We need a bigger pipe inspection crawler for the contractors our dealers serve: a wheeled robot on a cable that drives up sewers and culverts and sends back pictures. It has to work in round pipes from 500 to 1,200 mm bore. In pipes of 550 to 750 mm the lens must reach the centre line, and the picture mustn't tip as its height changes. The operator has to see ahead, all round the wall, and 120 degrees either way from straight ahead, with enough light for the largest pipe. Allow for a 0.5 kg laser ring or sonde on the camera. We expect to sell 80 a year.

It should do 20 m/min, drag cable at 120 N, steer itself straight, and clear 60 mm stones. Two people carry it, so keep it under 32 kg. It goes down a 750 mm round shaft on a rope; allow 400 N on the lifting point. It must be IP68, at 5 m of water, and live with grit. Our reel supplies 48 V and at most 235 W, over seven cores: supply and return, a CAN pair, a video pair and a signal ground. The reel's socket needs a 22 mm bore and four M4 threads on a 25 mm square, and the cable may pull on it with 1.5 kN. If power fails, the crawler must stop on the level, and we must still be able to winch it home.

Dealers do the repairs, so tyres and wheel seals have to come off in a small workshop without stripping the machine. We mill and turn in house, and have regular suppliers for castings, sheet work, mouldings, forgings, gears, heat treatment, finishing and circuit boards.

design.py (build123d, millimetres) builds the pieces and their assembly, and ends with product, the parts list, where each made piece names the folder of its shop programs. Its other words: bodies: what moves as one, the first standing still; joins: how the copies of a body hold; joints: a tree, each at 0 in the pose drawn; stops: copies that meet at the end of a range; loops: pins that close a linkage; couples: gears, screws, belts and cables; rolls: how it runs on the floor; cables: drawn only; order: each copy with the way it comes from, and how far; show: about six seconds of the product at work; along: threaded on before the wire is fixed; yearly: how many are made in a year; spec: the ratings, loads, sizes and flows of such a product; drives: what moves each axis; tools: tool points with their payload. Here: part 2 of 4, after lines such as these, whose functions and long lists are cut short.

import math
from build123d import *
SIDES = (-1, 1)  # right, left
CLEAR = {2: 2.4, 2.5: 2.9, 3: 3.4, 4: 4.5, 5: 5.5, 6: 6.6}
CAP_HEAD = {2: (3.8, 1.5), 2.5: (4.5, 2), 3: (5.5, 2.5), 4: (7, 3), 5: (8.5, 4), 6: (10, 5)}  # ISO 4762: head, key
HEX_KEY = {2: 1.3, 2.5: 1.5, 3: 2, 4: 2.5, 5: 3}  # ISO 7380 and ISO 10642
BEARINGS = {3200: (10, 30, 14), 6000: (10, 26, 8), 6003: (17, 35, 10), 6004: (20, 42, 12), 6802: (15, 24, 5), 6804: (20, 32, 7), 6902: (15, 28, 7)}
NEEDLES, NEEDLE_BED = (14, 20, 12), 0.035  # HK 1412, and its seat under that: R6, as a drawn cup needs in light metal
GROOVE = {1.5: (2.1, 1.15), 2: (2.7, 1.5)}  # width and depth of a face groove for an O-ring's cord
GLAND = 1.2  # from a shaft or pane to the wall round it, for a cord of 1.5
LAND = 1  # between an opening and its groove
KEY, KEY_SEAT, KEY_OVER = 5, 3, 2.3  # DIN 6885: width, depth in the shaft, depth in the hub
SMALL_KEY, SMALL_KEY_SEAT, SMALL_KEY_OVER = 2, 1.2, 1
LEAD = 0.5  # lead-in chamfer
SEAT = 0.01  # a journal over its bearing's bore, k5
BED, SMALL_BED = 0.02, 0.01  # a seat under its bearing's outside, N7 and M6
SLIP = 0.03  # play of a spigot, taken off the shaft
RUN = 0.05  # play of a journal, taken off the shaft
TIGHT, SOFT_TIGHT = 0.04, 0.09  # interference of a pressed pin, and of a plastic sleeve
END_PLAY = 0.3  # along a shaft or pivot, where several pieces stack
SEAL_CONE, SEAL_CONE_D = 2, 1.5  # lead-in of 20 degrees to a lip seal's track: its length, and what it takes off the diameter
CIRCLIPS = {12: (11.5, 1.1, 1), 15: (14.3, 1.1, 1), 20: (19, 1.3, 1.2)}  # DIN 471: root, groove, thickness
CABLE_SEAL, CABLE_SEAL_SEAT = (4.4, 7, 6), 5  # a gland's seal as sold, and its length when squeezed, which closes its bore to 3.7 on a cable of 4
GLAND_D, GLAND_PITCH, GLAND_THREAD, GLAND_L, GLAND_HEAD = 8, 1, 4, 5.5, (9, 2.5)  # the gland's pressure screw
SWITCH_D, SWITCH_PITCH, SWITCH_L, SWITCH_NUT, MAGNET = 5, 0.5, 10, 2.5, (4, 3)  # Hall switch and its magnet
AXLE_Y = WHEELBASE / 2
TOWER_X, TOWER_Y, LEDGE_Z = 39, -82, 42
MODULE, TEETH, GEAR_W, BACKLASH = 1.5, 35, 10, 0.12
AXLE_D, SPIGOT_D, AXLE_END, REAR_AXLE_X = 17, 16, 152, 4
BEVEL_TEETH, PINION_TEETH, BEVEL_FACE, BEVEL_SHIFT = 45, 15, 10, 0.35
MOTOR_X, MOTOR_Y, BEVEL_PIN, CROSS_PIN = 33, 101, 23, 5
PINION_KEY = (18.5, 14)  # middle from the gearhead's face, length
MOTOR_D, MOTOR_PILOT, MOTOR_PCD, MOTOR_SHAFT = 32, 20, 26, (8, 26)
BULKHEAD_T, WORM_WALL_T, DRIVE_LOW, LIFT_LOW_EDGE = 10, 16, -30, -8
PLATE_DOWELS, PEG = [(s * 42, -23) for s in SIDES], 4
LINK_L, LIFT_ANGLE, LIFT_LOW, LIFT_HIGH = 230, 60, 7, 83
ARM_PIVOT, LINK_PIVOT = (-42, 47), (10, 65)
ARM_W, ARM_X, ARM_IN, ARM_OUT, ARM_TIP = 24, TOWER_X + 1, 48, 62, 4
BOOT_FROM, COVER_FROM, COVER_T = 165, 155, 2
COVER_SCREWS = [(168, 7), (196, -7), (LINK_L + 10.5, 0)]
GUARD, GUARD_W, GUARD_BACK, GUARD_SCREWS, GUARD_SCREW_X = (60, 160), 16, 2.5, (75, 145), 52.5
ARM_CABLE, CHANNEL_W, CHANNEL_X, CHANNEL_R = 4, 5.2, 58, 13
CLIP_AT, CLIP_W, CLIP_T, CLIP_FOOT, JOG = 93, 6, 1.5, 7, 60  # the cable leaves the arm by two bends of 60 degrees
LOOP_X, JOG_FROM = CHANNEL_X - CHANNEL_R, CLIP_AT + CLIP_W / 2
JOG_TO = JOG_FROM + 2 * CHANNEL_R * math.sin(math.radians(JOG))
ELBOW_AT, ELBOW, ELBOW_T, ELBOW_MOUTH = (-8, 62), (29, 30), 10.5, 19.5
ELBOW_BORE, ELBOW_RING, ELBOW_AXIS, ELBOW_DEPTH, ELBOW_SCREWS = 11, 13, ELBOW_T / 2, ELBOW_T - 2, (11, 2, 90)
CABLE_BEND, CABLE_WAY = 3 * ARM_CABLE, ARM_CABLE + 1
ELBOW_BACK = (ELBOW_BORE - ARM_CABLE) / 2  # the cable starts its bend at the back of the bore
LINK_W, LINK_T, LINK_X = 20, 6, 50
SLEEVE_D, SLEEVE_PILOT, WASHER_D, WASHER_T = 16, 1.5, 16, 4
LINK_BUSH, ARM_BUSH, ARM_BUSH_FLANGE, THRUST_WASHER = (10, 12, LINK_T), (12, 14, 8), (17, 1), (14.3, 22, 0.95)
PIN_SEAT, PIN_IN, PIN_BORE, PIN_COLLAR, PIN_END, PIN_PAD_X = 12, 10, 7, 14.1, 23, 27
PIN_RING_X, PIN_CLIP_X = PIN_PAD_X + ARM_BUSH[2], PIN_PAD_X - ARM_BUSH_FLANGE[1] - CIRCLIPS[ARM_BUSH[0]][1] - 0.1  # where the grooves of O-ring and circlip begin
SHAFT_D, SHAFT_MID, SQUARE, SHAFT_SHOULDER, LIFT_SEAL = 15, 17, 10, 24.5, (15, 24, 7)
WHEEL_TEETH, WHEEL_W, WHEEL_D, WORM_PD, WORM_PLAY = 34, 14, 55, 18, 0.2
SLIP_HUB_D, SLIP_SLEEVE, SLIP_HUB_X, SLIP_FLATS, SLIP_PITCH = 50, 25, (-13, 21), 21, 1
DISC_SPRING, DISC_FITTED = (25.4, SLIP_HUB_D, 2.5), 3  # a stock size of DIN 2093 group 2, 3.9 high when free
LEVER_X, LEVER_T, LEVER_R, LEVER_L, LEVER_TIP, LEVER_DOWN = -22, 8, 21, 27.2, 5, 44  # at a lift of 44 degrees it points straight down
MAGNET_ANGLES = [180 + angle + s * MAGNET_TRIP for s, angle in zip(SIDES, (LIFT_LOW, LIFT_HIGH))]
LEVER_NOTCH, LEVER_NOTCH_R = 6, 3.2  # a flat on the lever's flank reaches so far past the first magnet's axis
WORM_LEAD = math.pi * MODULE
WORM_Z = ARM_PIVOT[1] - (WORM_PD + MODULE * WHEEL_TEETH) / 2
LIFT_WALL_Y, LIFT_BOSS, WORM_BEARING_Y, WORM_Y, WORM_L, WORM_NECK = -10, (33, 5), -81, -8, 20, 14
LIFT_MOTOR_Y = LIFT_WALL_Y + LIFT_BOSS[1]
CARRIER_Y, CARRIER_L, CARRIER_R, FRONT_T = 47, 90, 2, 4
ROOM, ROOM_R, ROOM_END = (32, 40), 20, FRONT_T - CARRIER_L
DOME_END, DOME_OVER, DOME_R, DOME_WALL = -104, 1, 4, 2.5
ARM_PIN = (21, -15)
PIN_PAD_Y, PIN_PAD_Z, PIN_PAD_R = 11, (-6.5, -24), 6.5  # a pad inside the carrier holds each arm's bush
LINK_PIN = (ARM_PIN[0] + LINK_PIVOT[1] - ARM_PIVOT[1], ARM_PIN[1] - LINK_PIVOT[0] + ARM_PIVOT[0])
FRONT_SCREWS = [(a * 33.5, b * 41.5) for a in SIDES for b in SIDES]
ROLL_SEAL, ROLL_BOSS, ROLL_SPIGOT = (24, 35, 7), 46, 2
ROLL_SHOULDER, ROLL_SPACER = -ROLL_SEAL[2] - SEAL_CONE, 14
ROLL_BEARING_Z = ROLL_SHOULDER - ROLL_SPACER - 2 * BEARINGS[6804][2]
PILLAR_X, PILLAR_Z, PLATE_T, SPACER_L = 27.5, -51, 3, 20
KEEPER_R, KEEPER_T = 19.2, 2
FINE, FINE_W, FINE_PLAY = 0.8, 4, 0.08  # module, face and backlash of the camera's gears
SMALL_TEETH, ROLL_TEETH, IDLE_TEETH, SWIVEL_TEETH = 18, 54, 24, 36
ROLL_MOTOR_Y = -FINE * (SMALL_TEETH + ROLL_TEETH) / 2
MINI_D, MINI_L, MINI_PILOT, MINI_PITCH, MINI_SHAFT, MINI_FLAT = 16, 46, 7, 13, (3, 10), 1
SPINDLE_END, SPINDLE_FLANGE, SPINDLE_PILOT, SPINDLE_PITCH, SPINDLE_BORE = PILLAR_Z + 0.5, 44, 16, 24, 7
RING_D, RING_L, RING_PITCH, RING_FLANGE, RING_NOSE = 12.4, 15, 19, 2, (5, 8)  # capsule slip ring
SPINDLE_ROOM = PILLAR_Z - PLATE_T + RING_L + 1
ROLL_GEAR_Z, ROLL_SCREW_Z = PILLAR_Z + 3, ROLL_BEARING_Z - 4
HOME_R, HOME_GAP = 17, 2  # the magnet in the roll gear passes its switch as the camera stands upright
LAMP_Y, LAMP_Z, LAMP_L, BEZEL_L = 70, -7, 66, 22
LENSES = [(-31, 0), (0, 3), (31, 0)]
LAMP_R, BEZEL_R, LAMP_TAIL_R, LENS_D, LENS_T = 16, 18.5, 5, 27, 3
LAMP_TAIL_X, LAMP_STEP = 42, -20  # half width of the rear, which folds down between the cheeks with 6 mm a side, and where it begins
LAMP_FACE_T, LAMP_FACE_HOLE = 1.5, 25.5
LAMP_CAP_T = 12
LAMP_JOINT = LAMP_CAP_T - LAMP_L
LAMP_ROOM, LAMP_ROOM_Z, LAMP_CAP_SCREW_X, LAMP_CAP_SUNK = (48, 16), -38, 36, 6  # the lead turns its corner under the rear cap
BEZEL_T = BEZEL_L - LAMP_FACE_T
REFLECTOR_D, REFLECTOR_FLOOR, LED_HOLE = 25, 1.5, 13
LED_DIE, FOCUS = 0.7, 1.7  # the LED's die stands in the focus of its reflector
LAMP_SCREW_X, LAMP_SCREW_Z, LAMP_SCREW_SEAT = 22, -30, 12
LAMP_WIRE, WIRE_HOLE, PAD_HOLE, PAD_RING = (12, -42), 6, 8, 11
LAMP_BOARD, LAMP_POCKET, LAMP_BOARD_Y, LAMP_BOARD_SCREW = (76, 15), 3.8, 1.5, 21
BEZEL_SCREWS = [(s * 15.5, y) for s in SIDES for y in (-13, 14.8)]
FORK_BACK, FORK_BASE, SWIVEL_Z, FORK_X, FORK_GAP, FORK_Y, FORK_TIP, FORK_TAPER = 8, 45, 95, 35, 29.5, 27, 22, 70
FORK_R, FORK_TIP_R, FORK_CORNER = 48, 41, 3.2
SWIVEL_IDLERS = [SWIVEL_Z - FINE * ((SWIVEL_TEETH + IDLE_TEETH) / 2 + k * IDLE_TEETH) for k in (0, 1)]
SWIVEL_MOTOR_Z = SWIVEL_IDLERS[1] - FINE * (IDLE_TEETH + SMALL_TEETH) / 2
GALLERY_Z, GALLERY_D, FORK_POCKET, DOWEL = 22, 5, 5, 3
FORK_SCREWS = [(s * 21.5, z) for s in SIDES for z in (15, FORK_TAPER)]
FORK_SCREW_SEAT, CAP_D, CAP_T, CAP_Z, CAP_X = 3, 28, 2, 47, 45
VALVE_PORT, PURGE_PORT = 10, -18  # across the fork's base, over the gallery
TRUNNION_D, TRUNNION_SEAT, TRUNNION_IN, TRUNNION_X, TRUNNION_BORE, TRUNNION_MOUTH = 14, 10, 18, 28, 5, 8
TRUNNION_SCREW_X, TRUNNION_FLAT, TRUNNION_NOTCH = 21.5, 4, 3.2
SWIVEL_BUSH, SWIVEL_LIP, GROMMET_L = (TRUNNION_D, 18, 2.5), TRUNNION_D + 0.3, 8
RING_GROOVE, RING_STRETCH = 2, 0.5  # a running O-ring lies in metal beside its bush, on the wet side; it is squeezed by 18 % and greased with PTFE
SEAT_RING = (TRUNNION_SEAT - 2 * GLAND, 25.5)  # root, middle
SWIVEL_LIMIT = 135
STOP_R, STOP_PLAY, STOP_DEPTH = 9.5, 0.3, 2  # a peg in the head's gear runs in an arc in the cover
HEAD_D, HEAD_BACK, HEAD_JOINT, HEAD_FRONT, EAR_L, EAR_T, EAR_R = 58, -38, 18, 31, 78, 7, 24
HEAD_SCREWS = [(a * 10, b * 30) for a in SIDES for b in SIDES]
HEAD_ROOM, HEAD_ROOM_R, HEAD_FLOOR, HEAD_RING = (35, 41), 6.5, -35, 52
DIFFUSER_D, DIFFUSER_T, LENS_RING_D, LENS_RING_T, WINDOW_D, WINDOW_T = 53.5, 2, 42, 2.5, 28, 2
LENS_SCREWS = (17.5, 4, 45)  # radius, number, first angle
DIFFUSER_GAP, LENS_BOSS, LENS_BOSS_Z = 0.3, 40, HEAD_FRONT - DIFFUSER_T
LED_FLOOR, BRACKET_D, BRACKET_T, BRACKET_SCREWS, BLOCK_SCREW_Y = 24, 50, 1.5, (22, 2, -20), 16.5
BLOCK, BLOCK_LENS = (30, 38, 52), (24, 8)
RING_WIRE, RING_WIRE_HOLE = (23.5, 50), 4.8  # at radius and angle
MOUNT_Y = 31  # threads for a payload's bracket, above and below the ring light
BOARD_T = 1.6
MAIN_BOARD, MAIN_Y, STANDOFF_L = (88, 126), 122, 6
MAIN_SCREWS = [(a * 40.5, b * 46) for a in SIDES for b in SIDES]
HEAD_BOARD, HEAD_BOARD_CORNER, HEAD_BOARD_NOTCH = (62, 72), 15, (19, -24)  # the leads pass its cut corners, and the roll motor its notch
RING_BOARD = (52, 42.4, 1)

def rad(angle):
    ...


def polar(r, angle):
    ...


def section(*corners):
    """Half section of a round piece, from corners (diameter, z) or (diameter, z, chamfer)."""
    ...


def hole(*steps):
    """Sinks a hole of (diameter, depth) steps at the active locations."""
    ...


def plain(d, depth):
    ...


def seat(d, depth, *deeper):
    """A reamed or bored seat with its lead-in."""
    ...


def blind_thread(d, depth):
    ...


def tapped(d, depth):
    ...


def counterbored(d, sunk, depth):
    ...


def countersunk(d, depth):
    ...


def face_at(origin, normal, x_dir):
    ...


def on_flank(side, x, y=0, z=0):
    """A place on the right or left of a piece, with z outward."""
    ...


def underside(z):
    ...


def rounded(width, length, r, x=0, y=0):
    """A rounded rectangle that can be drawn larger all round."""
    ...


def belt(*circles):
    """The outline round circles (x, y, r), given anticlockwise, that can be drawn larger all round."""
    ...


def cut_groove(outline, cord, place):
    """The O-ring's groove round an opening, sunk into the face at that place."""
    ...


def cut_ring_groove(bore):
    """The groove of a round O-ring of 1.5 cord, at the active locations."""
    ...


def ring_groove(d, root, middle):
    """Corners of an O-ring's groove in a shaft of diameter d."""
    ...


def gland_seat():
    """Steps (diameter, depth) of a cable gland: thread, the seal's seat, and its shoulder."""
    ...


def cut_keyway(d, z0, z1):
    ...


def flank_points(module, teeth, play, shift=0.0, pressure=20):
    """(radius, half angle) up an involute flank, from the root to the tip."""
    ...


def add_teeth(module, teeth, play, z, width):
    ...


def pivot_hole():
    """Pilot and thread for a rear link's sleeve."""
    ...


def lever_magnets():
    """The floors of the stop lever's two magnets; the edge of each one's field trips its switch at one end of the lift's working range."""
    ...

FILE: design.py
def make_stop_lever():
    """Keyed to the lift shaft beside the slip hub; its tip meets a bulkhead just past either limit switch."""
    with BuildPart() as lever:
        extrude(belt((0, 0, LEVER_R), (*polar(LEVER_L, 90 + LEVER_DOWN), LEVER_TIP))(), LEVER_T)
        with BuildSketch():  # a flat, flush with the magnet, on which its drill starts square
            with Locations(Rotation(0, 0, MAGNET_ANGLES[0]) * Pos(LEVER_R, -LEVER_NOTCH)):
                RectangleRounded(LEVER_R, LEVER_R, LEVER_NOTCH_R, align=(Align.MIN, Align.MIN))
        extrude(amount=LEVER_T, mode=Mode.SUBTRACT)
        with Locations((0, 0, LEVER_T)):
            seat(SHAFT_MID, LEVER_T)
        cut_keyway(SHAFT_MID, 0, LEVER_T)
        with Locations(on_flank(1, LEVER_R, 0, LEVER_T / 2)):
            plain(4, LEVER_R)
        with Locations(*[floor * Pos(0, 0, LEVER_T) for floor in lever_magnets()]):
            plain(MAGNET[0] + RUN, LEVER_T)
    return lever.part


WORM_MIDDLE = WORM_Y - ARM_PIVOT[0]
WORM_GAP = WORM_LEAD / 2 - 2.5 * MODULE * math.tan(rad(20))  # the groove's width at its root
WORM_KEYWAY = MOTOR_SHAFT[1] + WORM_Y - LIFT_MOTOR_Y + 0.5
WORM_BORE = WORM_KEYWAY + 2.5  # with room for the keyway's chips


def worm_blank():
    """In its needle bearing at z = 0, where the gearmotor's keyed shaft floats in its bore, and in its thrust bearing at the far end."""
    bore, _, width = BEARINGS[3200]
    start, stop, end = WORM_MIDDLE - WORM_L / 2, WORM_MIDDLE + WORM_L / 2, WORM_Y - WORM_BEARING_Y
    tip, journal = WORM_PD + 2 * MODULE, NEEDLES[0] - SEAT
    with BuildPart() as blank:
        revolve(section((0, 0), (journal, 0, LEAD), (journal, start), (tip, start, 1), (tip, stop, 1), (WORM_NECK, stop), (WORM_NECK, end - width),
                        (bore + SEAT, end - width), (bore + SEAT, end - 0.2, LEAD), (0, end - 0.2)), Axis.Z)
        with Locations(underside(0)):
            seat(MOTOR_SHAFT[0] + SLIP, WORM_BORE)
        with Locations((0, 0, end - 0.2)):
            tapped(6, 11.5)
    return blank.part


def make_worm():
    """Single start, right-handed."""
    root, flare = WORM_PD - 2.5 * MODULE, 2.5 * MODULE * math.tan(rad(20))
    with BuildPart() as worm:
        add(worm_blank())
        gap = section((root, -WORM_GAP / 2), (root + 5 * MODULE, -WORM_GAP / 2 - flare), (root + 5 * MODULE, WORM_GAP / 2 + flare), (root, WORM_GAP / 2))
        turn = Solid.sweep(gap, Edge.make_helix(WORM_LEAD, WORM_LEAD, WORM_PD / 2), is_frenet=True)
        for k in range(-3, 3):
            add(Pos(0, 0, WORM_MIDDLE + k * WORM_LEAD) * turn, mode=Mode.SUBTRACT)
        Box(MOTOR_SHAFT[0] / 2 + SMALL_KEY_OVER, SMALL_KEY + SLIP, WORM_KEYWAY, align=(Align.MIN, Align.CENTER, Align.MIN), mode=Mode.SUBTRACT)
    return worm.part


def arm_ducts():
    """The cable's way under the cover, and down to the hollow pin, each with the height of its floor."""
    for start, floor in ((COVER_FROM + 4, CHANNEL_X - ARM_X - CHANNEL_W / 2), (LINK_L - 14, PIN_IN)):
        with BuildSketch(Plane.XY.offset(floor)) as duct:
            SlotCenterPoint(((start + LINK_L) / 2, 0), (start, 0), CHANNEL_W)
        yield duct.sketch.face(), floor


def arm_groove():
    """The cable's way under the guard, and out of the inner side."""
    channel = CHANNEL_X - ARM_X
    with BuildSketch(Plane.XZ.offset(-GUARD_BACK)) as groove:
        with BuildLine() as way:
            run = Line((GUARD[1] - CHANNEL_W / 2, channel), (JOG_TO, channel))
            bend = JernArc(run @ 1, run % 1, CHANNEL_R, JOG)
            JernArc(bend @ 1, bend % 1, CHANNEL_R, -JOG)
        SlotArc(way.wire(), CHANNEL_W)
    return groove.sketch.face()


def arm_body():
    """The left lift arm: x along it from the shaft, y forward, z outward from its hubs."""
    inner, outer = ARM_IN - ARM_X, ARM_OUT - ARM_X
    end = LINK_L + ARM_TIP
    with BuildSketch(Plane.XY.offset(inner)) as bar:
        SlotCenterPoint((end / 2, 0), (0, 0), ARM_W)
    extrude(bar.sketch, outer - inner)
    with BuildSketch() as hubs:
        Circle(ARM_W / 2)
        SlotCenterPoint(((BOOT_FROM + ARM_W / 2 + end) / 2, 0), (end, 0), ARM_W)
    extrude(hubs.sketch, inner)
    Box(SQUARE, SQUARE, 2 * outer, mode=Mode.SUBTRACT)
    with Locations((0, 0, outer)):
        plain(WASHER_D + 1, WASHER_T)
    with Locations(underside(0)):
        plain(SHAFT_D + LEAD, SEAL_CONE)
    with Locations(underside(0) * Pos(-LINK_L, 0)):
        seat(PIN_SEAT, outer)

    # The cable's way
    for duct, floor in list(arm_ducts()):
        extrude(duct, outer - floor, mode=Mode.SUBTRACT)
    with Locations((GUARD[0], GUARD_BACK, 0)):
        Box(GUARD[1] - GUARD[0], ARM_W, outer, align=Align.MIN, mode=Mode.SUBTRACT)
    extrude(arm_groove(), GUARD_BACK + CHANNEL_W / 2, dir=(0, -1, 0), mode=Mode.SUBTRACT)
    with Locations(*[(x, y, outer) for x, y in COVER_SCREWS]):
        tapped(3, 7)
    with Locations(*[face_at((x, GUARD_BACK, GUARD_SCREW_X - ARM_X), (0, 1, 0), (1, 0, 0)) for x in GUARD_SCREWS]):
        tapped(3, 7)
    with Locations(underside(inner) * Pos(-CLIP_AT, -CLIP_FOOT)):
        tapped(3, 7.5)


def make_left_arm():
    with BuildPart() as arm:
        arm_body()
    return arm.part


def make_right_arm():
    with BuildPart() as arm:
        arm_body()
        mirror(about=Plane.XZ, mode=Mode.REPLACE)
    return arm.part


def make_arm_cover():
    with BuildPart() as cover:
        with BuildSketch() as outline:
            Polygon((COVER_FROM, -ARM_W / 2), (LINK_L + ARM_TIP, -ARM_W / 2), (LINK_L + ARM_TIP, ARM_W / 2), (COVER_FROM, ARM_W / 2), align=None)
            with Locations((GUARD[1], GUARD_BACK - 0.1)):
                Rectangle(GUARD[1], ARM_W, align=(Align.MAX, Align.MIN), mode=Mode.SUBTRACT)
            with Locations((LINK_L + ARM_TIP, 0)):
                Circle(ARM_W / 2)
            with Locations(*COVER_SCREWS):
                Circle(CLEAR[3] / 2, mode=Mode.SUBTRACT)
        extrude(amount=COVER_T)
    return cover.part


def make_cable_guard():
    """x along the arm from the guard's middle, y outward from its screws, z forward from the arm."""
    height = ARM_W / 2 - GUARD_BACK
    with BuildPart() as guard:
        with Locations((0, ARM_IN - GUARD_SCREW_X, 0)):
            Box(GUARD[1] - GUARD[0] - 0.4, GUARD_W, height, align=(Align.CENTER, Align.MIN, Align.MIN))
        with Locations(*[(x - sum(GUARD) / 2, 0, height) for x in GUARD_SCREWS]):
            counterbored(3, 3.5, height)
    return guard.part


def make_rear_link():
    with BuildPart() as link:
        with BuildSketch():
            SlotCenterPoint((LINK_L / 2, 0), (0, 0), LINK_W)
            with Locations((0, 0), (LINK_L, 0)):
                Circle(LINK_BUSH[1] / 2, mode=Mode.SUBTRACT)
        extrude(amount=LINK_T)
    return link.part


SLEEVE_L = LINK_X - TOWER_X + LINK_T + END_PLAY


def make_pivot_sleeve():
    d, shoulder = LINK_BUSH[0] - RUN, LINK_X - TOWER_X - END_PLAY
    with BuildPart() as sleeve:
        revolve(section((CLEAR[5], -SLEEVE_PILOT), (d, -SLEEVE_PILOT, 0.3), (d, 0), (SLEEVE_D, 0, LEAD), (SLEEVE_D, shoulder, LEAD), (d, shoulder), (d, SLEEVE_L, 0.3), (CLEAR[5], SLEEVE_L)), Axis.Z)
    return sleeve.part


def make_pivot_washer():
    with BuildPart() as washer:
        revolve(section((0, 0), (WASHER_D, 0), (WASHER_D, WASHER_T, 1), (0, WASHER_T)), Axis.Z)
        with Locations((0, 0, WASHER_T)):
            countersunk(5, WASHER_T)
    return washer.part


def make_hollow_pin():
    """Pressed into the arm, so that the cable and its gland turn with it; z is the distance from the middle plane.
    Its O-ring runs between collar and bush, and a circlip behind the bush ties the arm to the carrier."""
    d, end, collar, (root, groove, _) = ARM_BUSH[0] - RUN, ARM_X + PIN_IN, PIN_RING_X + RING_GROOVE, CIRCLIPS[ARM_BUSH[0]]
    with BuildPart() as pin:
        revolve(section((CABLE_WAY, PIN_END), (d, PIN_END, LEAD), (d, PIN_CLIP_X), (root, PIN_CLIP_X), (root, PIN_CLIP_X + groove), (d, PIN_CLIP_X + groove), (d, collar),
                        (PIN_COLLAR, collar), (PIN_COLLAR, ARM_X), (PIN_SEAT + TIGHT, ARM_X), (PIN_SEAT + TIGHT, end, LEAD), (PIN_BORE, end, LEAD), (PIN_BORE, ARM_X),
                        (CABLE_WAY, ARM_X - (PIN_BORE - CABLE_WAY) / 2 * math.tan(rad(20)))), Axis.Z)
        with Locations(underside(PIN_END)):
            hole(*gland_seat())
    return pin.part


def make_cable_elbow():
    """Turns an arm's cable forward along the tower's side, so that its free loop lies round the lift's axis. x forward, z outward.
    A screwed gland seals its mouth; behind that the cable is potted in, and so anchored."""
    with BuildPart() as elbow:
        extrude(rounded(*ELBOW, 3, ELBOW_MOUTH - ELBOW[0] / 2)(), ELBOW_T)
        with Locations(underside(0)):
            plain(ELBOW_BORE, ELBOW_DEPTH)
            cut_ring_groove(ELBOW_RING)
        with Locations(on_flank(1, ELBOW_MOUTH, 0, ELBOW_AXIS)):
            hole(*gland_seat(), (CABLE_WAY, ELBOW_MOUTH))
        with Locations((0, 0, ELBOW_T)):
            with PolarLocations(*ELBOW_SCREWS):
                counterbored(3, 3.5, ELBOW_T)
    return elbow.part


# ---- Carrier and roll axis
carrier_room = rounded(2 * ROOM[0], 2 * ROOM[1], ROOM_R)
carrier_outline = rounded(2 * TOWER_X, 2 * CARRIER_Y, CARRIER_R)
CARRIER_ENDS = (Pos(0, 0, -FRONT_T), underside(ROOM_END))
PAD_Y = LAMP_Y - LAMP_R
PAD_Z = (LAMP_Z + LAMP_SCREW_Z + 8, LAMP_Z + LAMP_WIRE[1] - 9)


def carrier_throat():
    """The room between the pads of the arms' bushes; their undersides slope past the roll housing."""
    step = ROOM[0] - PIN_PAD_X
    with BuildSketch() as throat:
        add(carrier_room())
        Polygon((-ROOM[0] - step, -CARRIER_Y), (ROOM[0] + step, -CARRIER_Y), (ROOM[0] + step, PIN_PAD_Y - 2 * step), (PIN_PAD_X, PIN_PAD_Y), (PIN_PAD_X, CARRIER_Y),
                (-PIN_PAD_X, CARRIER_Y), (-PIN_PAD_X, PIN_PAD_Y), (-ROOM[0] - step, PIN_PAD_Y - 2 * step), align=None, mode=Mode.INTERSECT)
        fillet([v for v in throat.vertices() if v.Y > 0 and abs(v.X) > PIN_PAD_X - 0.1 and abs(v.Y - PIN_PAD_Y) > 0.1], PIN_PAD_R)
    return throat.face()


def make_carrier():
    """Open at both ends: the arms' circlips and then the roll unit go in from the front, and the leads are plugged in from behind."""
    with BuildPart() as carrier:
        extrude(Pos(0, 0, ROOM_END) * carrier_outline(), -ROOM_END - FRONT_T)
        with Locations((0, 0, sum(PAD_Z) / 2)):
            Box(2 * LAMP_SCREW_X + 12, 2 * PAD_Y, PAD_Z[0] - PAD_Z[1])  # the lamps' pads
        extrude(carrier_throat(), ROOM_END, mode=Mode.SUBTRACT)
        extrude(carrier_room(), PIN_PAD_Z[0], mode=Mode.SUBTRACT)
        extrude(Pos(0, 0, ROOM_END) * carrier_room(), PIN_PAD_Z[1] - ROOM_END, mode=Mode.SUBTRACT)
        for end in CARRIER_ENDS:
            cut_groove(carrier_room, 1.5, end)
            with Locations(*[end * Pos(x, y) for x, y in FRONT_SCREWS]):
                tapped(3, 9)
        with Locations(*[on_flank(s, TOWER_X, *ARM_PIN) for s in SIDES]):
            seat(ARM_BUSH[0] + 2 * GLAND, TOWER_X - PIN_RING_X, (ARM_BUSH[1], TOWER_X - PIN_RING_X), (ARM_BUSH[1], TOWER_X - PIN_PAD_X))
        with Locations(*[on_flank(s, TOWER_X, *LINK_PIN) for s in SIDES]):
            pivot_hole()
        for s in SIDES:
            pad = lambda x, z: face_at((s * x, s * PAD_Y, LAMP_Z + z), (0, s, 0), (1, 0, 0))
            with Locations(pad(-LAMP_SCREW_X, LAMP_SCREW_Z), pad(LAMP_SCREW_X, LAMP_SCREW_Z)):
                tapped(4, 8)
            with Locations(pad(*LAMP_WIRE)):
                plain(PAD_HOLE, PAD_Y - ROOM[1] + 1)
                cut_ring_groove(PAD_RING)
    return carrier.part


def make_carrier_cover():
    """z backward from the carrier's rear face. Its dome holds the plugs and the roll motor's tail."""
    height = ROOM_END - DOME_END
    with BuildPart() as cover:
        extrude(carrier_room(DOME_OVER), height)
        fillet(cover.edges().group_by(Axis.Z)[-1], DOME_R)
        extrude(carrier_outline(), FRONT_T)
        extrude(carrier_room(-0.05), -ROLL_SPIGOT)
        extrude(Pos(0, 0, -ROLL_SPIGOT) * carrier_room(DOME_OVER - DOME_WALL), ROLL_SPIGOT + height - DOME_WALL, mode=Mode.SUBTRACT)
        with Locations(*[(x, y, FRONT_T) for x, y in FRONT_SCREWS]):
            countersunk(3, FRONT_T)
    return cover.part


def make_roll_housing():
    with BuildPart() as housing:
        extrude(carrier_outline(), -FRONT_T)
        extrude(carrier_room(-0.05), -FRONT_T - ROLL_SPIGOT)
        extrude(belt((PILLAR_X, 0, 4), (0, 0, ROLL_BOSS / 2), (-PILLAR_X, 0, 4), (0, 0, ROLL_BOSS / 2))(), ROLL_BEARING_Z)
        with BuildSketch():
            with Locations(*[(s * PILLAR_X, 0) for s in SIDES]):
                Circle(4)
        extrude(amount=PILLAR_Z)
        seat(ROLL_SEAL[1], ROLL_SEAL[2], (28, ROLL_SEAL[2]), (28, -ROLL_BEARING_Z))
        with Locations(*FRONT_SCREWS):
            countersunk(3, FRONT_T)
        with Locations(underside(ROLL_BEARING_Z)):
            seat(BEARINGS[6804][1] - SMALL_BED, ROLL_SHOULDER - ROLL_BEARING_Z)
            with PolarLocations(KEEPER_R, 2, 90):
                tapped(3, 7.5)
        with Locations(*[underside(PILLAR_Z) * Pos(s * PILLAR_X, 0) for s in SIDES]):
            tapped(3, 6.5)
    return housing.part


def make_roll_keeper():
    with BuildPart() as keeper:
        with BuildSketch():
            Circle(ROLL_BOSS / 2)
            Circle(BEARINGS[6804][1] / 2 - 1.5, mode=Mode.SUBTRACT)
            with PolarLocations(KEEPER_R, 2, 90):
                Circle(CLEAR[3] / 2, mode=Mode.SUBTRACT)
        extrude(amount=KEEPER_T)
    return keeper.part


def make_inner_spacer():
    bore = BEARINGS[6804][0]
    with BuildPart() as tube:
        revolve(section((bore + 0.2, 0), (bore + 3.5, 0), (bore + 3.5, ROLL_SPACER), (bore + 0.2, ROLL_SPACER, LEAD)), Axis.Z)
    return tube.part


def make_outer_spacer():
    d = BEARINGS[6804][1]
    with BuildPart() as tube:
        revolve(section((d - 3, 0), (d - 0.1, 0), (d - 0.1, ROLL_SPACER, 0.3), (d - 3, ROLL_SPACER)), Axis.Z)
    return tube.part


def make_spindle():
    """A cone leads the seal onto its hardened, ground track; bearings, spacer and gear stand between that cone and a circlip."""
    d, track = BEARINGS[6804][0] + SEAT, ROLL_SEAL[0]
    root, groove, _ = CIRCLIPS[BEARINGS[6804][0]]
    with BuildPart() as spindle:
        revolve(section((13, SPINDLE_END, LEAD), (d, SPINDLE_END, 0.3), (d, ROLL_GEAR_Z - groove), (root, ROLL_GEAR_Z - groove), (root, ROLL_GEAR_Z), (d, ROLL_GEAR_Z), (d, ROLL_SHOULDER),
                        (track - SEAL_CONE_D, ROLL_SHOULDER), (track, ROLL_SHOULDER + SEAL_CONE), (track, 1), (SPINDLE_FLANGE, 1, LEAD), (SPINDLE_FLANGE, FORK_BACK, LEAD),
                        (SPINDLE_PILOT - SLIP, FORK_BACK), (SPINDLE_PILOT - SLIP, FORK_BACK + 2.5, LEAD), (SPINDLE_BORE, FORK_BACK + 2.5), (SPINDLE_BORE, SPINDLE_ROOM), (13, SPINDLE_ROOM)), Axis.Z)
        with Locations(underside(1)):
            with GridLocations(SPINDLE_PITCH, SPINDLE_PITCH, 2, 2):
                countersunk(3, FORK_BACK - 1)
        with Locations((d / 2, 0, ROLL_SCREW_Z)):
            Box(1, d, 5.2, mode=Mode.SUBTRACT)  # flat for the gear's set screw
    return spindle.part


def make_roll_gear():
    bore, top = BEARINGS[6804][0] + SEAT + SLIP, ROLL_BEARING_Z - ROLL_GEAR_Z
    with BuildPart() as gear:
        add_teeth(FINE, ROLL_TEETH, FINE_PLAY, 0, FINE_W)
        revolve(section((0, FINE_W), (28, FINE_W), (28, top - 0.8), (23.5, top - 0.8), (23.5, top), (0, top)), Axis.Z)
        with Locations((0, 0, top)):
            seat(bore, top)
        with Locations(on_flank(1, 14, 0, ROLL_SCREW_Z - ROLL_GEAR_Z)):
            plain(3, 14)
        with Locations((0, HOME_R, FINE_W)):
            plain(MAGNET[0] + RUN, FINE_W)
    return gear.part


def pinion_bore():
    """For the small gearmotor's shaft with its flat."""
    with BuildSketch() as bore:
        Circle((MINI_SHAFT[0] + RUN) / 2)
        with Locations((MINI_FLAT + RUN / 2, 0)):
            Rectangle(*MINI_SHAFT, align=(Align.MIN, Align.CENTER), mode=Mode.SUBTRACT)
    return bore.face()


def make_camera_pinion():
    with BuildPart() as gear:
        add_teeth(FINE, SMALL_TEETH, FINE_PLAY, 0, FINE_W)
        extrude(pinion_bore(), FINE_W, mode=Mode.SUBTRACT)
    return gear.part


def make_swivel_idler():
    bore = DOWEL + SLIP
    with BuildPart() as gear:
        add_teeth(FINE, IDLE_TEETH, FINE_PLAY, 0, FINE_W)
        with Locations((0, 0, FINE_W)):
            hole((bore + 0.6, 0), (bore, 0.3), (bore, FINE_W))
    return gear.part


def make_motor_plate():
    with BuildPart() as plate:
        with BuildSketch():
            add(belt((-PILLAR_X, 0, 4.2), (0, ROLL_MOTOR_Y, 10.5), (PILLAR_X, 0, 4.2), (0, HOME_R, 6))())
            Circle(RING_D / 2 + 0.1, mode=Mode.SUBTRACT)
            with GridLocations(2 * PILLAR_X, 0, 2, 1):
                Circle(CLEAR[3] / 2, mode=Mode.SUBTRACT)
            with GridLocations(RING_PITCH, 0, 2, 1):
                Circle(1, mode=Mode.SUBTRACT)
            with Locations((0, HOME_R)):
                Circle(SWITCH_D / 2, mode=Mode.SUBTRACT)
            with Locations((0, ROLL_MOTOR_Y)):
                Circle((MINI_PILOT + SLIP) / 2, mode=Mode.SUBTRACT)
                with GridLocations(MINI_PITCH, 0, 2, 1):
                    Circle(CLEAR[2] / 2, mode=Mode.SUBTRACT)
        extrude(amount=PLATE_T)
    return plate.part


# ---- Lamp bars
lamp_outline = belt(*[(*LENSES[k], LAMP_R) for k in (0, 2, 1)])
lamp_tail = belt(*[(s * (LAMP_TAIL_X - LAMP_R), 0, LAMP_R) for s in SIDES])
lamp_pocket = rounded(LAMP_BOARD[0] + 1, LAMP_BOARD[1] + 1, 5.5, 0, LAMP_BOARD_Y)
lamp_room = rounded(*LAMP_ROOM, 5, 0, LAMP_BOARD_Y)


def make_lamp_body():
    with BuildPart() as lamp:
        extrude(lamp_outline(), LAMP_STEP)
        extrude(Pos(0, 0, LAMP_STEP) * lamp_tail(), LAMP_JOINT - LAMP_STEP)
        extrude(Pos(0, 0, LAMP_JOINT) * lamp_room(), LAMP_ROOM_Z - LAMP_JOINT, mode=Mode.SUBTRACT)
        cut_groove(lamp_room, 1.5, underside(LAMP_JOINT))
        with Locations(underside(LAMP_JOINT)):
            with GridLocations(2 * LAMP_CAP_SCREW_X, 0, 2, 1):
                tapped(3, 8)
        extrude(lamp_pocket(), -LAMP_POCKET, mode=Mode.SUBTRACT)
        cut_groove(lamp_pocket, 1.5, Location())
        with Locations(*BEZEL_SCREWS):
            tapped(2.5, 9)
        with Locations((0, LAMP_BOARD_Y, -LAMP_POCKET)):
            with GridLocations(2 * LAMP_BOARD_SCREW, 0, 2, 1):
                tapped(2, 5)
            with Locations((LAMP_WIRE[0], 0)):
                plain(WIRE_HOLE, -LAMP_ROOM_Z - LAMP_POCKET)
        with Locations(face_at((LAMP_WIRE[0], -LAMP_R, LAMP_WIRE[1]), (0, -1, 0), (1, 0, 0))):
            plain(WIRE_HOLE, LAMP_R + LAMP_BOARD_Y)
        with Locations(*[face_at((s * LAMP_SCREW_X, LAMP_R + 2, LAMP_SCREW_Z), (0, 1, 0), (1, 0, 0)) for s in SIDES]):
            counterbored(4, LAMP_R + 2 - LAMP_SCREW_SEAT, 2 * LAMP_R + 2)
    return lamp.part


def make_lamp_cap():
    """z backward from the lamp body's rear face."""
    with BuildPart() as cap:
        extrude(lamp_tail(), LAMP_CAP_T)
        fillet(cap.edges().group_by(Axis.Z)[-1], LAMP_TAIL_R)
        with Locations(*[(s * LAMP_CAP_SCREW_X, 0, LAMP_CAP_T) for s in SIDES]):
            counterbored(3, LAMP_CAP_SUNK, LAMP_CAP_T)
    return cap.part


def make_lamp_bezel():
    """Each glass lies on a shoulder, with an O-ring round its edge."""
    floor, gland = BEZEL_T - REFLECTOR_FLOOR, LENS_D + 2 * GLAND
    with BuildPart() as bezel:
        extrude(lamp_outline(BEZEL_R - LAMP_R), BEZEL_T)
        chamfer(bezel.edges().group_by(Axis.Z)[-1], 1)
        with Locations(*[(x, y, BEZEL_T) for x, y in LENSES]):
            seat(gland, LENS_T, (REFLECTOR_D + 0.1, LENS_T), (REFLECTOR_D + 0.1, floor), (LED_HOLE, floor), (LED_HOLE, BEZEL_T))
        with Locations(*[(x, y, BEZEL_T) for x, y in BEZEL_SCREWS]):
            plain(CLEAR[2.5], BEZEL_T)
    return bezel.part


def make_lamp_face():
    """Holds the three glasses in against the nitrogen."""
    with BuildPart() as face:
        with BuildSketch():
            add(lamp_outline(BEZEL_R - LAMP_R - 1))
            with Locations(*LENSES):
                Circle(LAMP_FACE_HOLE / 2, mode=Mode.SUBTRACT)
            with Locations(*BEZEL_SCREWS):
                Circle(CLEAR[2.5] / 2, mode=Mode.SUBTRACT)
        extrude(amount=LAMP_FACE_T)
    return face.part


# ---- Fork
def fork_side():
    """The fork's outline seen along the swivel axis; x lies across the roll axis and y along it."""
    corner, taper_r = 2, 20
    return belt((FORK_Y - corner, FORK_BACK + corner, corner), (FORK_Y - taper_r, FORK_TAPER, taper_r), (0, SWIVEL_Z, FORK_TIP),
                (taper_r - FORK_Y, FORK_TAPER, taper_r), (corner - FORK_Y, FORK_BACK + corner, corner))()


fork_pocket = belt((0, SWIVEL_MOTOR_Z - 5.5, 11.5), (0, SWIVEL_Z, FINE * (SWIVEL_TEETH + 2) / 2 + 1))


def make_fork():
    _, bush_d, bush_l = SWIVEL_BUSH
    gland, lip = TRUNNION_D + 2 * GLAND, bush_l + RING_GROOVE
    with BuildPart() as fork:
        extrude(Plane.YZ * fork_side(), FORK_X, both=True)
        extrude(Plane.XZ * rounded(2 * FORK_GAP, SWIVEL_Z, FORK_CORNER, 0, FORK_BASE + SWIVEL_Z / 2)(), FORK_Y, both=True, mode=Mode.SUBTRACT)
        for s in SIDES:
            cut_groove(fork_pocket, 1.5, on_flank(s, FORK_X))
            with Locations(on_flank(s, FORK_X, 0, SWIVEL_Z)):
                seat(bush_d, bush_l, (gland, bush_l), (gland, lip), (SWIVEL_LIP, lip), (SWIVEL_LIP, FORK_X - FORK_GAP))
            for y, z in FORK_SCREWS:
                with Locations(on_flank(s, FORK_X, y, z)):
                    tapped(3, 6) if z < FORK_BASE else plain(3, FORK_X - FORK_GAP)

        # Swivel motor and idler pins on the right, wires on the left
        with Locations(on_flank(1, FORK_X, 0, SWIVEL_MOTOR_Z)):
            plain(MINI_D + 1, FORK_X + FORK_GAP)
        with Locations(on_flank(-1, FORK_X, 0, SWIVEL_MOTOR_Z)):
            plain(MINI_PILOT + SLIP, FORK_X - FORK_GAP)
            with GridLocations(MINI_PITCH, 0, 2, 1):
                counterbored(2, 2.2, FORK_X - FORK_GAP)
        with Locations(*[on_flank(-1, FORK_X, 0, z) for z in SWIVEL_IDLERS]):
            plain(DOWEL - SLIP, 3.7)
        with Locations(on_flank(1, FORK_X, 0, GALLERY_Z)):
            plain(GALLERY_D, 2 * FORK_X)
        with Locations(underside(FORK_BACK)):
            seat(SPINDLE_PILOT, 3, (8, 3), (8, GALLERY_Z + GALLERY_D / 2 - FORK_BACK))
            cut_ring_groove(20)
            with GridLocations(SPINDLE_PITCH, SPINDLE_PITCH, 2, 2):
                tapped(3, 6)
        with Locations(FORK_VALVE_FACE, FORK_PURGE_FACE):
            hole((6, 0), *blind_thread(6, 8), (2.5, 10.5), (2.5, FORK_Y - 1))
    return fork.part


FORK_VALVE_FACE, FORK_PURGE_FACE = (face_at((x, FORK_Y, GALLERY_Z), (0, 1, 0), (1, 0, 0)) for x in (VALVE_PORT, PURGE_PORT))
FORK_END = SWIVEL_Z + FORK_TIP

FORK_NOSE_R = ((FORK_END - FORK_TAPER) ** 2 + (FORK_R - FORK_TIP_R) ** 2) / (2 * (FORK_R - FORK_TIP_R))


def fork_radius(along):
    """The covers' outer face is round about the roll axis, and draws in toward the tip."""
    past = max(along - FORK_TAPER, 0)
    return FORK_R - FORK_NOSE_R + math.sqrt(FORK_NOSE_R ** 2 - past ** 2)


def stop_groove():
    """Open round the back of the swivel axis; the peg meets its ends at the limits of the swivel."""
    sweep_angle = SWIVEL_LIMIT - math.degrees(STOP_PLAY / STOP_R)
    with BuildSketch(Plane.XY.offset(FORK_POCKET)) as groove:
        with BuildLine() as way:
            CenterArc((0, SWIVEL_Z), STOP_R, -90 - sweep_angle, 2 * sweep_angle)
        SlotArc(way.wire(), PEG + 2 * STOP_PLAY)
    return groove.sketch.face()


def make_fork_cover():
    """y along the roll axis, z outward from the fork's side."""
    end = FORK_END + 2
    with BuildPart() as cover:
        extrude(fork_side(), FORK_R - FORK_X + 1)
        with BuildSketch(Plane.XY.offset(-FORK_X)):
            with BuildLine():
                Polyline((FORK_R, FORK_TAPER), (FORK_R, 0), (0, 0), (0, end), (fork_radius(end), end))
                ThreePointArc((FORK_R, FORK_TAPER), (fork_radius(SWIVEL_Z), SWIVEL_Z), (fork_radius(end), end))
            make_face()
        revolve(axis=Axis((0, 0, -FORK_X), (0, 1, 0)), mode=Mode.INTERSECT)
        extrude(fork_pocket(), FORK_POCKET, mode=Mode.SUBTRACT)
        extrude(stop_groove(), STOP_DEPTH, dir=(0, 0, 1), mode=Mode.SUBTRACT)
        top = FORK_R - FORK_X
        with Locations(*[(x, y, top) for x, y in FORK_SCREWS]):
            counterbored(3, top - FORK_SCREW_SEAT, top)
        with Locations((0, CAP_Z, top)):
            plain(CAP_D + 0.1, FORK_R - CAP_X)
    return cover.part


def make_fork_cap():
    with BuildPart() as cap:
        revolve(section((4, 0), (CAP_D, 0), (CAP_D, CAP_T, 0.8), (4, CAP_T, LEAD)), Axis.Z)
    return cap.part


def make_swivel_bush():
    """Pressed in on the dry side of the trunnion's O-ring; its bore closes to size as it goes in."""
    bore, outside, length = SWIVEL_BUSH
    with BuildPart() as bush:
        revolve(section((bore + SOFT_TIGHT, 0), (outside + SOFT_TIGHT, 0, 0.3), (outside + SOFT_TIGHT, length), (bore + SOFT_TIGHT, length)), Axis.Z)
    return bush.part


def trunnion_body(inside, *end):
    """A spigot with its O-ring's groove, and a plain journal for seal and bush; z is the distance from the head's middle, and x the way that the camera looks.
    A set screw bears on the flat in its notch, which clocks it and holds it in."""
    spigot, d = TRUNNION_SEAT - SLIP, TRUNNION_D - RUN
    revolve(section((inside, TRUNNION_IN), (spigot, TRUNNION_IN, LEAD), *ring_groove(spigot, *SEAT_RING), (spigot, TRUNNION_X), (d, TRUNNION_X, LEAD),
                    (d, FORK_X + 0.1), (19, FORK_X + 0.1), *end), Axis.Z)
    with Locations((TRUNNION_FLAT, 0, TRUNNION_SCREW_X)):
        Box(TRUNNION_SEAT, TRUNNION_SEAT, TRUNNION_NOTCH, align=(Align.MIN, Align.CENTER, Align.CENTER), mode=Mode.SUBTRACT)


def make_wire_trunnion():
    funnel = TRUNNION_X + 1
    with BuildPart() as trunnion:
        trunnion_body(TRUNNION_BORE, (19, FORK_X + 1.5, 0.3), (TRUNNION_MOUTH, FORK_X + 1.5, 1), (TRUNNION_MOUTH, funnel),
                      (TRUNNION_BORE, funnel - (TRUNNION_MOUTH - TRUNNION_BORE) / 2 * math.tan(rad(20))))
    return trunnion.part


FINE_X = FORK_X + (FORK_POCKET - FINE_W) / 2


def make_swivel_gear():
    with BuildPart() as gear:
        trunnion_body(0, (19, FINE_X), (0, FINE_X))
        add_teeth(FINE, SWIVEL_TEETH, FINE_PLAY, FINE_X, FINE_W)
        with Locations((-STOP_R, 0, FINE_X + FINE_W)):
            plain(PEG - SLIP, FINE_X + FINE_W - FORK_X)
    return gear.part


# ---- Camera head
def head_oval():
    """Four arcs that run into each other: the flange of shell and bezel."""
    half, end = HEAD_D / 2 + 0.1, EAR_L / 2 - EAR_R
    side = (end ** 2 + half ** 2 - EAR_R ** 2) / (2 * (half - EAR_R))
    x, y, _ = Vector(0, end) + Vector(side - half, end).normalized() * EAR_R
    return Face(Wire([Edge.make_three_point_arc(*[(s * u, s * v) for u, v in arc]) for s in SIDES for arc in (((x, -y), (half, 0), (x, y)), ((x, y), (0, EAR_L / 2), (-x, y)))]))


def head_barrel():
    return round_part((0, HEAD_BACK), (HEAD_D, HEAD_BACK, 3), (HEAD_D, HEAD_JOINT - EAR_T), (0, HEAD_JOINT - EAR_T))


def make_head_shell():
    with BuildPart() as shell:
        add(head_barrel())
        extrude(Pos(0, 0, HEAD_JOINT) * head_oval(), -EAR_T)
        extrude(Pos(0, 0, HEAD_FLOOR) * rounded(*HEAD_ROOM, HEAD_ROOM_R)(), HEAD_JOINT - HEAD_FLOOR, mode=Mode.SUBTRACT)
        with Locations((0, 0, HEAD_JOINT)):
            cut_ring_groove(HEAD_RING)
            with Locations(*HEAD_SCREWS):
                plain(3, EAR_T)
            with PolarLocations(*BRACKET_SCREWS):
                tapped(2, 5.5)
            with GridLocations(2 * TRUNNION_SCREW_X, 0, 2, 1):
                hole((CLEAR[3], 0), (CLEAR[3], 6), (3, 6), (3, HEAD_JOINT))
        with Locations(*[on_flank(s, HEAD_D / 2) for s in SIDES]):
            sunk = HEAD_D / 2 - TRUNNION_X
            hole((TRUNNION_D + 1, 0), (TRUNNION_D + 1, sunk), (TRUNNION_SEAT + 2 * LEAD, sunk), (TRUNNION_SEAT, sunk + LEAD), (TRUNNION_SEAT, HEAD_D / 2 - HEAD_ROOM[0] / 2))
    return shell.part


def make_head_bezel():
    """The window lies on a shoulder in the boss, with an O-ring round its edge; the ring light's room round the boss is outside the nitrogen."""
    front, floor, boss = (z - HEAD_JOINT for z in (HEAD_FRONT, LED_FLOOR, LENS_BOSS_Z))
    with BuildPart() as bezel:
        extrude(head_oval(), front)
        chamfer(bezel.edges().group_by(Axis.Z)[-1], 1)
        with Locations((0, 0, front)):
            plain(DIFFUSER_D + 2 * DIFFUSER_GAP, DIFFUSER_T)
        revolve(section((LENS_BOSS, floor), (RING_BOARD[0] + 0.4, floor), (RING_BOARD[0] + 0.4, boss), (LENS_BOSS, boss)), Axis.Z, mode=Mode.SUBTRACT)
        with Locations((0, 0, boss)):
            hole((WINDOW_D + 2 * GLAND, 0), (WINDOW_D + 2 * GLAND, WINDOW_T), (BLOCK_LENS[0] + 1, WINDOW_T), (BLOCK_LENS[0] + 1, boss))
            with PolarLocations(*LENS_SCREWS):
                tapped(2, 4.2)
        with Locations(underside(0)):
            plain(BRACKET_D + 0.3, 4)
        with Locations((*polar(*RING_WIRE), floor)):
            plain(RING_WIRE_HOLE, floor)
        with Locations(*[(0, s * MOUNT_Y, front) for s in SIDES]):
            tapped(3, 7)
        with Locations(*[(x, y, front) for x, y in HEAD_SCREWS]):
            countersunk(3, front)
    return bezel.part


def make_lens_ring():
    """Holds the window and its O-ring in against the nitrogen."""
    with BuildPart() as ring:
        revolve(section((WINDOW_D - 2, 0), (LENS_RING_D, 0), (LENS_RING_D, LENS_RING_T, LEAD), (WINDOW_D - 2, LENS_RING_T, 1.5)), Axis.Z)
        with Locations((0, 0, LENS_RING_T)):
            with PolarLocations(*LENS_SCREWS):
                countersunk(2, LENS_RING_T)
    return ring.part


def make_diffuser():
    bore = LENS_RING_D + 2 * DIFFUSER_GAP
    with BuildPart() as ring:
        revolve(section((bore, 0), (DIFFUSER_D, 0), (DIFFUSER_D, DIFFUSER_T), (bore, DIFFUSER_T)), Axis.Z)
    return ring.part


def make_camera_bracket():
    with BuildPart() as bracket:
        with BuildSketch():
            Circle(BRACKET_D / 2)
            Circle(BLOCK_LENS[0] / 2 + 0.3, mode=Mode.SUBTRACT)
            with PolarLocations(*BRACKET_SCREWS):
                Circle(CLEAR[2] / 2, mode=Mode.SUBTRACT)
            with GridLocations(0, 2 * BLOCK_SCREW_Y, 1, 2):
                Circle(CLEAR[2] / 2, mode=Mode.SUBTRACT)
            with Locations(polar(*RING_WIRE)):
                Circle(3.5, mode=Mode.SUBTRACT)
        extrude(amount=BRACKET_T)
    return bracket.part


# ---- Boards
def board(outline, holes, d, thickness=BOARD_T):
    with BuildPart() as pcb:
        extrude(outline, thickness, dir=(0, 0, 1))
        with Locations(*[(x, y, thickness) for x, y in holes]):
            plain(d, thickness)
    return pcb.part


def make_main_board():
    return board(rounded(*MAIN_BOARD, 3)(), MAIN_SCREWS, 3.2)


def make_head_board():
    width, end = HEAD_BOARD_NOTCH
    with BuildSketch() as outline:
        Rectangle(*HEAD_BOARD)
        chamfer(outline.vertices(), HEAD_BOARD_CORNER)
        SlotCenterPoint((0, -HEAD_BOARD[1] / 2), (0, end), width, mode=Mode.SUBTRACT)
    return board(outline.face(), [(s * PILLAR_X, 0) for s in SIDES], 3.2)


def make_lamp_board():
    return board(rounded(*LAMP_BOARD, 5)(), [(s * LAMP_BOARD_SCREW, 0) for s in SIDES], 2.2)


def make_ring_board():
    return board(Face(Wire.make_circle(RING_BOARD[0] / 2)), [(0, 0)], RING_BOARD[1], RING_BOARD[2])


# ---- Bought parts
def round_part(*corners):
    with BuildPart() as part:
        revolve(section(*corners), Axis.Z)
    return part.part


def ring(bore, outside, width):
    return round_part((bore, 0), (outside, 0), (outside, width), (bore, width))


def socket_screw(corners, top, key, depth):
    with BuildPart() as screw:
        revolve(section(*corners), Axis.Z)
        with BuildSketch(Plane.XY.offset(top)):
            RegularPolygon(key / 2, 6, major_radius=False)
        extrude(amount=-depth, mode=Mode.SUBTRACT)
    return screw.part


def cap_screw(d, length):
    head, key = CAP_HEAD[d]
    return socket_screw([(0, -length), (d, -length, 0.12 * d), (d, 0), (head, 0), (head, d, 0.1 * d), (0, d)], d, key, 0.55 * d)


def button_screw(d, length):
    return socket_screw([(0, -length), (d, -length, 0.12 * d), (d, 0), (1.9 * d, 0), (1.9 * d, 0.1 * d), (1.6 * d, 0.33 * d), (0.9 * d, 0.55 * d), (0, 0.55 * d)], 0.55 * d, HEX_KEY[d], 0.35 * d)


def flat_screw(d, length):
    return socket_screw([(0, -length), (d, -length, 0.1 * d), (d, -0.62 * d), (2.24 * d, 0), (0, 0)], 0, HEX_KEY[d], 0.44 * d)


def set_screw(d, length):
    return socket_screw([(0, -length), (d, -length, 0.12 * d), (d, 0), (0, 0)], 0, d / 2, 0.39 * length)


def dowel(d, length):
    return round_part((0, 0), (d, 0, 0.1 * d), (d, length, 0.1 * d), (0, length))


def bearing_rings(number):
    bore, outside, width = BEARINGS[number]
    race = bore + 0.32 * (outside - bore)
    return round_part((bore, 0, 0.3), (race, 0), (race, width), (bore, width, 0.3)), round_part((race + 0.4, 0), (outside, 0, 0.3), (outside, width, 0.3), (race + 0.4, width))


def lip_seal(bore, outside, width):
    """Its back at z = width, its open side toward z = 0."""
    return round_part((bore, 0), (bore + 2, 0), (bore + 2.5, width - 1.5), (outside - 2.5, width - 1.5), (outside - 2.5, 0), (outside, 0, 0.3), (outside, width, 0.3), (bore + 1.5, width), (bore, width / 2))


def twin_seal(bore, outside, width):
    """Two lips back to back, one against the water and one against the nitrogen, with grease between them."""
    half = [(outside, 0, 0.3), (outside - 2.5, 0), (outside - 2.5, width / 2 - 0.7), (bore + 2.5, width / 2 - 0.7), (bore + 2, LEAD), (bore, LEAD), (bore, 2)]
    return round_part(*half, (bore + 1.5, width / 2), *[(d, width - z, *c) for d, z, *c in reversed(half)])


def o_ring(bore, cord):
    with BuildPart() as seal:
        Torus((bore + cord) / 2, cord / 2)
    return seal.part


def cord_ring(outline, cord):
    """An O-ring as it lies on the floor of its groove, under z = 0."""
    width, depth = GROOVE[cord]
    path = Pos(0, 0, cord / 2 - depth) * outline(LAND + width / 2).outer_wire()
    with BuildPart() as seal:
        with BuildSketch(Plane(path @ 0, z_dir=path % 0)):
            Circle(cord / 2)
        sweep(path=path)
    return seal.part


def parallel_key(length, width=KEY):
    """DIN 6885 form A, lying along z with its underside on x = 0."""
    with BuildPart() as key:
        with BuildSketch(Plane.YZ):
            SlotOverall(length - 0.1, width, rotation=90)
        extrude(amount=width)
    return key.part


def circlip(d):
    root, _, thickness = CIRCLIPS[d]
    with BuildPart() as clip:
        with BuildSketch():
            with Locations((-0.45, 0)):
                Circle(root / 2 + 1.75)
            with PolarLocations(root / 2 + 1.8, 2, -16, 64):
                Circle(1.7)
                Circle(0.85, mode=Mode.SUBTRACT)
            Circle(root / 2, mode=Mode.SUBTRACT)
            Rectangle(d, 1.8, align=(Align.MIN, Align.CENTER), mode=Mode.SUBTRACT)
        extrude(amount=thickness)
    return clip.part


def lock_nut():
    with BuildPart() as nut:
        with BuildSketch():
            RegularPolygon(9, 6, major_radius=False)
        extrude(amount=10.8)
        revolve(section((0, 10.8), (16.9, 10.8), (16.9, 14.4, 1.2), (0, 14.4)), Axis.Z)
        Hole(6)
    return nut.part


def gearmotor(d, length, gearhead, pilot, shaft, flat, screws, thread):
    """Planetary gearhead, motor and encoder behind the face z = 0, and the output shaft in front of it, with a flat or else a keyseat."""
    with BuildPart() as case:
        revolve(section((shaft[0] + 0.1, 1.5), (pilot, 1.5, 0.3), (pilot, 0), (d, 0, 0.3), (d, -gearhead, 0.3), (d - 1, -gearhead), (d - 1, 8 - length), (d - 2, 8 - length),
                        (d - 2, -length, 1), (0, -length), (0, -8), (pilot, -8), (pilot, -5), (shaft[0] + 0.1, -5)), Axis.Z)
        with Locations(*screws):
            plain(thread, 2 * thread)
    with BuildPart() as output:
        revolve(section((0, -7.9), (pilot - 1, -7.9), (pilot - 1, -5.1), (shaft[0], -5.1), (shaft[0], shaft[1], 0.3), (0, shaft[1])), Axis.Z)  # on its planet carrier
        if flat:
            with Locations((flat, 0, 0.4 * shaft[1])):
                Box(shaft[0], shaft[0], shaft[1], align=(Align.MIN, Align.CENTER, Align.MIN), mode=Mode.SUBTRACT)
        else:
            with Locations((shaft[0] / 2 - SMALL_KEY_SEAT, 0, PINION_KEY[0])):
                add(parallel_key(PINION_KEY[1] + 0.1, SMALL_KEY), mode=Mode.SUBTRACT)
    return case.part, output.part


MOTOR_SCREWS = [polar(MOTOR_PCD / 2, 45 + 90 * k) for k in range(4)]
MINI_SCREWS = [(s * MINI_PITCH / 2, 0) for s in SIDES]


def bevel_teeth(teeth, mate, shift):
    """Straight bevel teeth with the cone's apex at the origin; gives the root's heel and toe, each on and under its cone, as (diameter, z)."""
    cone = math.atan2(teeth, mate)
    back = MODULE * teeth / 2 / math.cos(cone)
    heel, out = Vector(MODULE * teeth / 2, 0, -MODULE * mate / 2), Vector(math.cos(cone), 0, math.sin(cone))
    toe = 1 - BEVEL_FACE / heel.length
    flank = flank_points(MODULE, 2 * back / MODULE, 0.2, shift)
    root = flank[0][0]
    flank = [(root - 0.6, flank[0][1])] + flank[1:]
    outline = [heel + out * (x - back) + Vector(0, y, 0) for x, y in [polar(r, -a) for r, a in flank] + [polar(r, a) for r, a in reversed(flank)]]
    tooth = Solid.make_loft([Wire.make_polygon([p * f for p in outline]) for f in (0.998, toe + 0.002)], ruled=True)
    corners = [(heel + out * (root - back - under)) * f for f, under in ((1, 2), (1, 0), (toe, 0), (toe, 2))]
    return tooth, [(2 * p.X, p.Z) for p in corners]


def make_bevel_gear():
    tooth, (heel_in, heel, toe, toe_in) = bevel_teeth(BEVEL_TEETH, PINION_TEETH, -BEVEL_SHIFT)
    end, bore = REAR_AXLE_X - MOTOR_X, AXLE_D + SEAT + SLIP
    with BuildPart() as gear:
        revolve(section((bore, end), (30, end, LEAD), (30, -17), (heel_in[0], -17), heel_in, heel, toe, toe_in, (bore, toe_in[1], LEAD)), Axis.Z)
        with PolarLocations(0, BEVEL_TEETH):
            add(tooth)
        with Locations((0, 0, -BEVEL_PIN)):
            Cylinder(CROSS_PIN / 2, 32, rotation=(90, 0, 0), mode=Mode.SUBTRACT)
    return gear.part


def make_bevel_pinion():
    tooth, (heel_in, heel, toe, toe_in) = bevel_teeth(PINION_TEETH, BEVEL_TEETH, BEVEL_SHIFT)
    end, shoulder = MOTOR_Y + BULKHEAD_T + 1.5 - AXLE_Y, MOTOR_Y + 2 * BULKHEAD_T - AXLE_Y
    bore, journal = MOTOR_SHAFT[0] + SLIP, BEARINGS[6902][0] + SEAT
    with BuildPart() as pinion:
        revolve(section((bore, end), (journal, end, LEAD), (journal, shoulder), (18, shoulder), (18, heel_in[1]), heel, toe, toe_in, (bore, toe_in[1])), Axis.Z)
        with PolarLocations(0, PINION_TEETH):
            add(tooth)
        Box(MOTOR_SHAFT[0] / 2 + SMALL_KEY_OVER, SMALL_KEY + SLIP, -end, align=(Align.MIN, Align.CENTER, Align.MAX), mode=Mode.SUBTRACT)
    return pinion.part


def worm_wheel_gap(z):
    """The room that the worm's thread sweeps out of the wheel's section at z."""
    pitch, centres, crest = MODULE * WHEEL_TEETH / 2, ARM_PIVOT[1] - WORM_Z, WORM_PD / 2 + 1.25 * MODULE
    root = centres - math.sqrt(crest ** 2 - z ** 2)

    def flank(r, side):
        angles = []
        for k in range(31):
            depth = root + (r - root) * k / 30
            height, chord = centres - depth, math.sqrt(max(r ** 2 - depth ** 2, 0))
            along = side * (WORM_LEAD / 4 + WORM_PLAY / 2 - (math.hypot(height, z) - WORM_PD / 2) * math.tan(rad(20))) + WORM_LEAD * math.atan2(z, height) / math.tau
            angles += [side * (math.asin(c / r) - (c - along) / pitch) for c in (chord, -chord)]
        return Vector(*polar(r, side * math.degrees(max(angles))), z)

    left, right = ([flank(root + (WHEEL_D / 2 + 0.2 - root) * f, side) for f in (0.03, 0.3, 0.65, 1)] for side in SIDES)
    return Wire([Edge.make_spline(left), Edge.make_line(left[-1], right[-1]), Edge.make_spline(right[::-1]), Edge.make_line(right[0], left[0])])


def make_worm_wheel():
    """Throated, so that it touches the worm along a line; a tooth stands on +x."""
    with BuildPart() as wheel:
        revolve(section((SLIP_SLEEVE + RUN, -WHEEL_W / 2), (WHEEL_D, -WHEEL_W / 2), (WHEEL_D, WHEEL_W / 2), (SLIP_SLEEVE + RUN, WHEEL_W / 2)), Axis.Z)
        Torus(ARM_PIVOT[1] - WORM_Z, WORM_PD / 2 - MODULE, mode=Mode.SUBTRACT)
        gap = Solid.make_loft([worm_wheel_gap(k * (WHEEL_W / 2 + 0.1) / 3) for k in range(-3, 4)])
        with PolarLocations(0, WHEEL_TEETH, 180 / WHEEL_TEETH):
            add(gap, mode=Mode.SUBTRACT)
    return wheel.part


def make_disc_spring():
    """As fitted: its rim bears on the pressure ring, and its inner edge on the nut."""
    bore, outside, thickness = DISC_SPRING
    cone = DISC_FITTED - thickness
    return round_part((bore, cone), (outside - 2, 0), (outside, 0), (outside, thickness), (bore + 2, DISC_FITTED), (bore, DISC_FITTED))


def make_gland_screw():
    """A hollow pressure screw with a captive thrust ring at its tip; it seats on its head."""
    bore, nose = CABLE_SEAL[0], CABLE_SEAL[1] - 0.2
    return hexagon_fitting(*GLAND_HEAD, (bore, -GLAND_L), (nose, -GLAND_L), (nose, -GLAND_THREAD), (GLAND_D, -GLAND_THREAD, 0.4), (GLAND_D, 0), (bore, 0))


def make_elbow_potting():
    """Bonds to the cable's jacket and to its fanned-out aramid braid, and so takes a pull on the loop off gland and plug."""
    with BuildPart() as resin:
        Cylinder((ELBOW_BORE - RUN) / 2, ELBOW_DEPTH, align=(Align.CENTER, Align.CENTER, Align.MIN))
        with Locations((CABLE_BEND - ELBOW_BACK, 0, ELBOW_AXIS - CABLE_BEND)):
            Torus(CABLE_BEND, ARM_CABLE / 2 + RUN, rotation=(90, 0, 0), mode=Mode.SUBTRACT)
    return resin.part


def make_reflector():
    """A paraboloid that stands on the board, round its LED."""
    length, wall = LAMP_POCKET - BOARD_T + BEZEL_T - LENS_T - 0.1, 0.6
    throat, mouth = (2 * math.sqrt(FOCUS * (z - LED_DIE + FOCUS)) for z in (0, length))
    middle = ((throat + mouth) / 2, throat * mouth / (4 * FOCUS) + LED_DIE - FOCUS)
    with BuildPart() as reflector:
        with BuildSketch(Plane.XZ):
            with BuildLine():
                for out in (0, wall):
                    Bezier(*[(r + out, z) for r, z in ((throat, 0), middle, (mouth, length))])
                for r, z in ((throat, 0), (mouth, length)):
                    Line((r, z), (r + wall, z))
            make_face()
        revolve(axis=Axis.Z)
    return reflector.part


def make_cable_clip():
    """A P-clip: x along the cable, y from its screw toward the cable, z away from the arm."""
    height = ARM_IN - LOOP_X
    with BuildPart() as clip:
        with BuildSketch(Plane.YZ):
            with Locations((CLIP_FOOT, height)):
                Circle(height)
            Polygon((-3.5, 0), (CLIP_FOOT, 0), (CLIP_FOOT, CLIP_T), (-3.5, CLIP_T), align=None)
            with Locations((CLIP_FOOT, height)):
                Circle(ARM_CABLE / 2, mode=Mode.SUBTRACT)
        extrude(amount=CLIP_W / 2, both=True)
        Cylinder(1.6, 2 * CLIP_T, mode=Mode.SUBTRACT)
    return clip.part
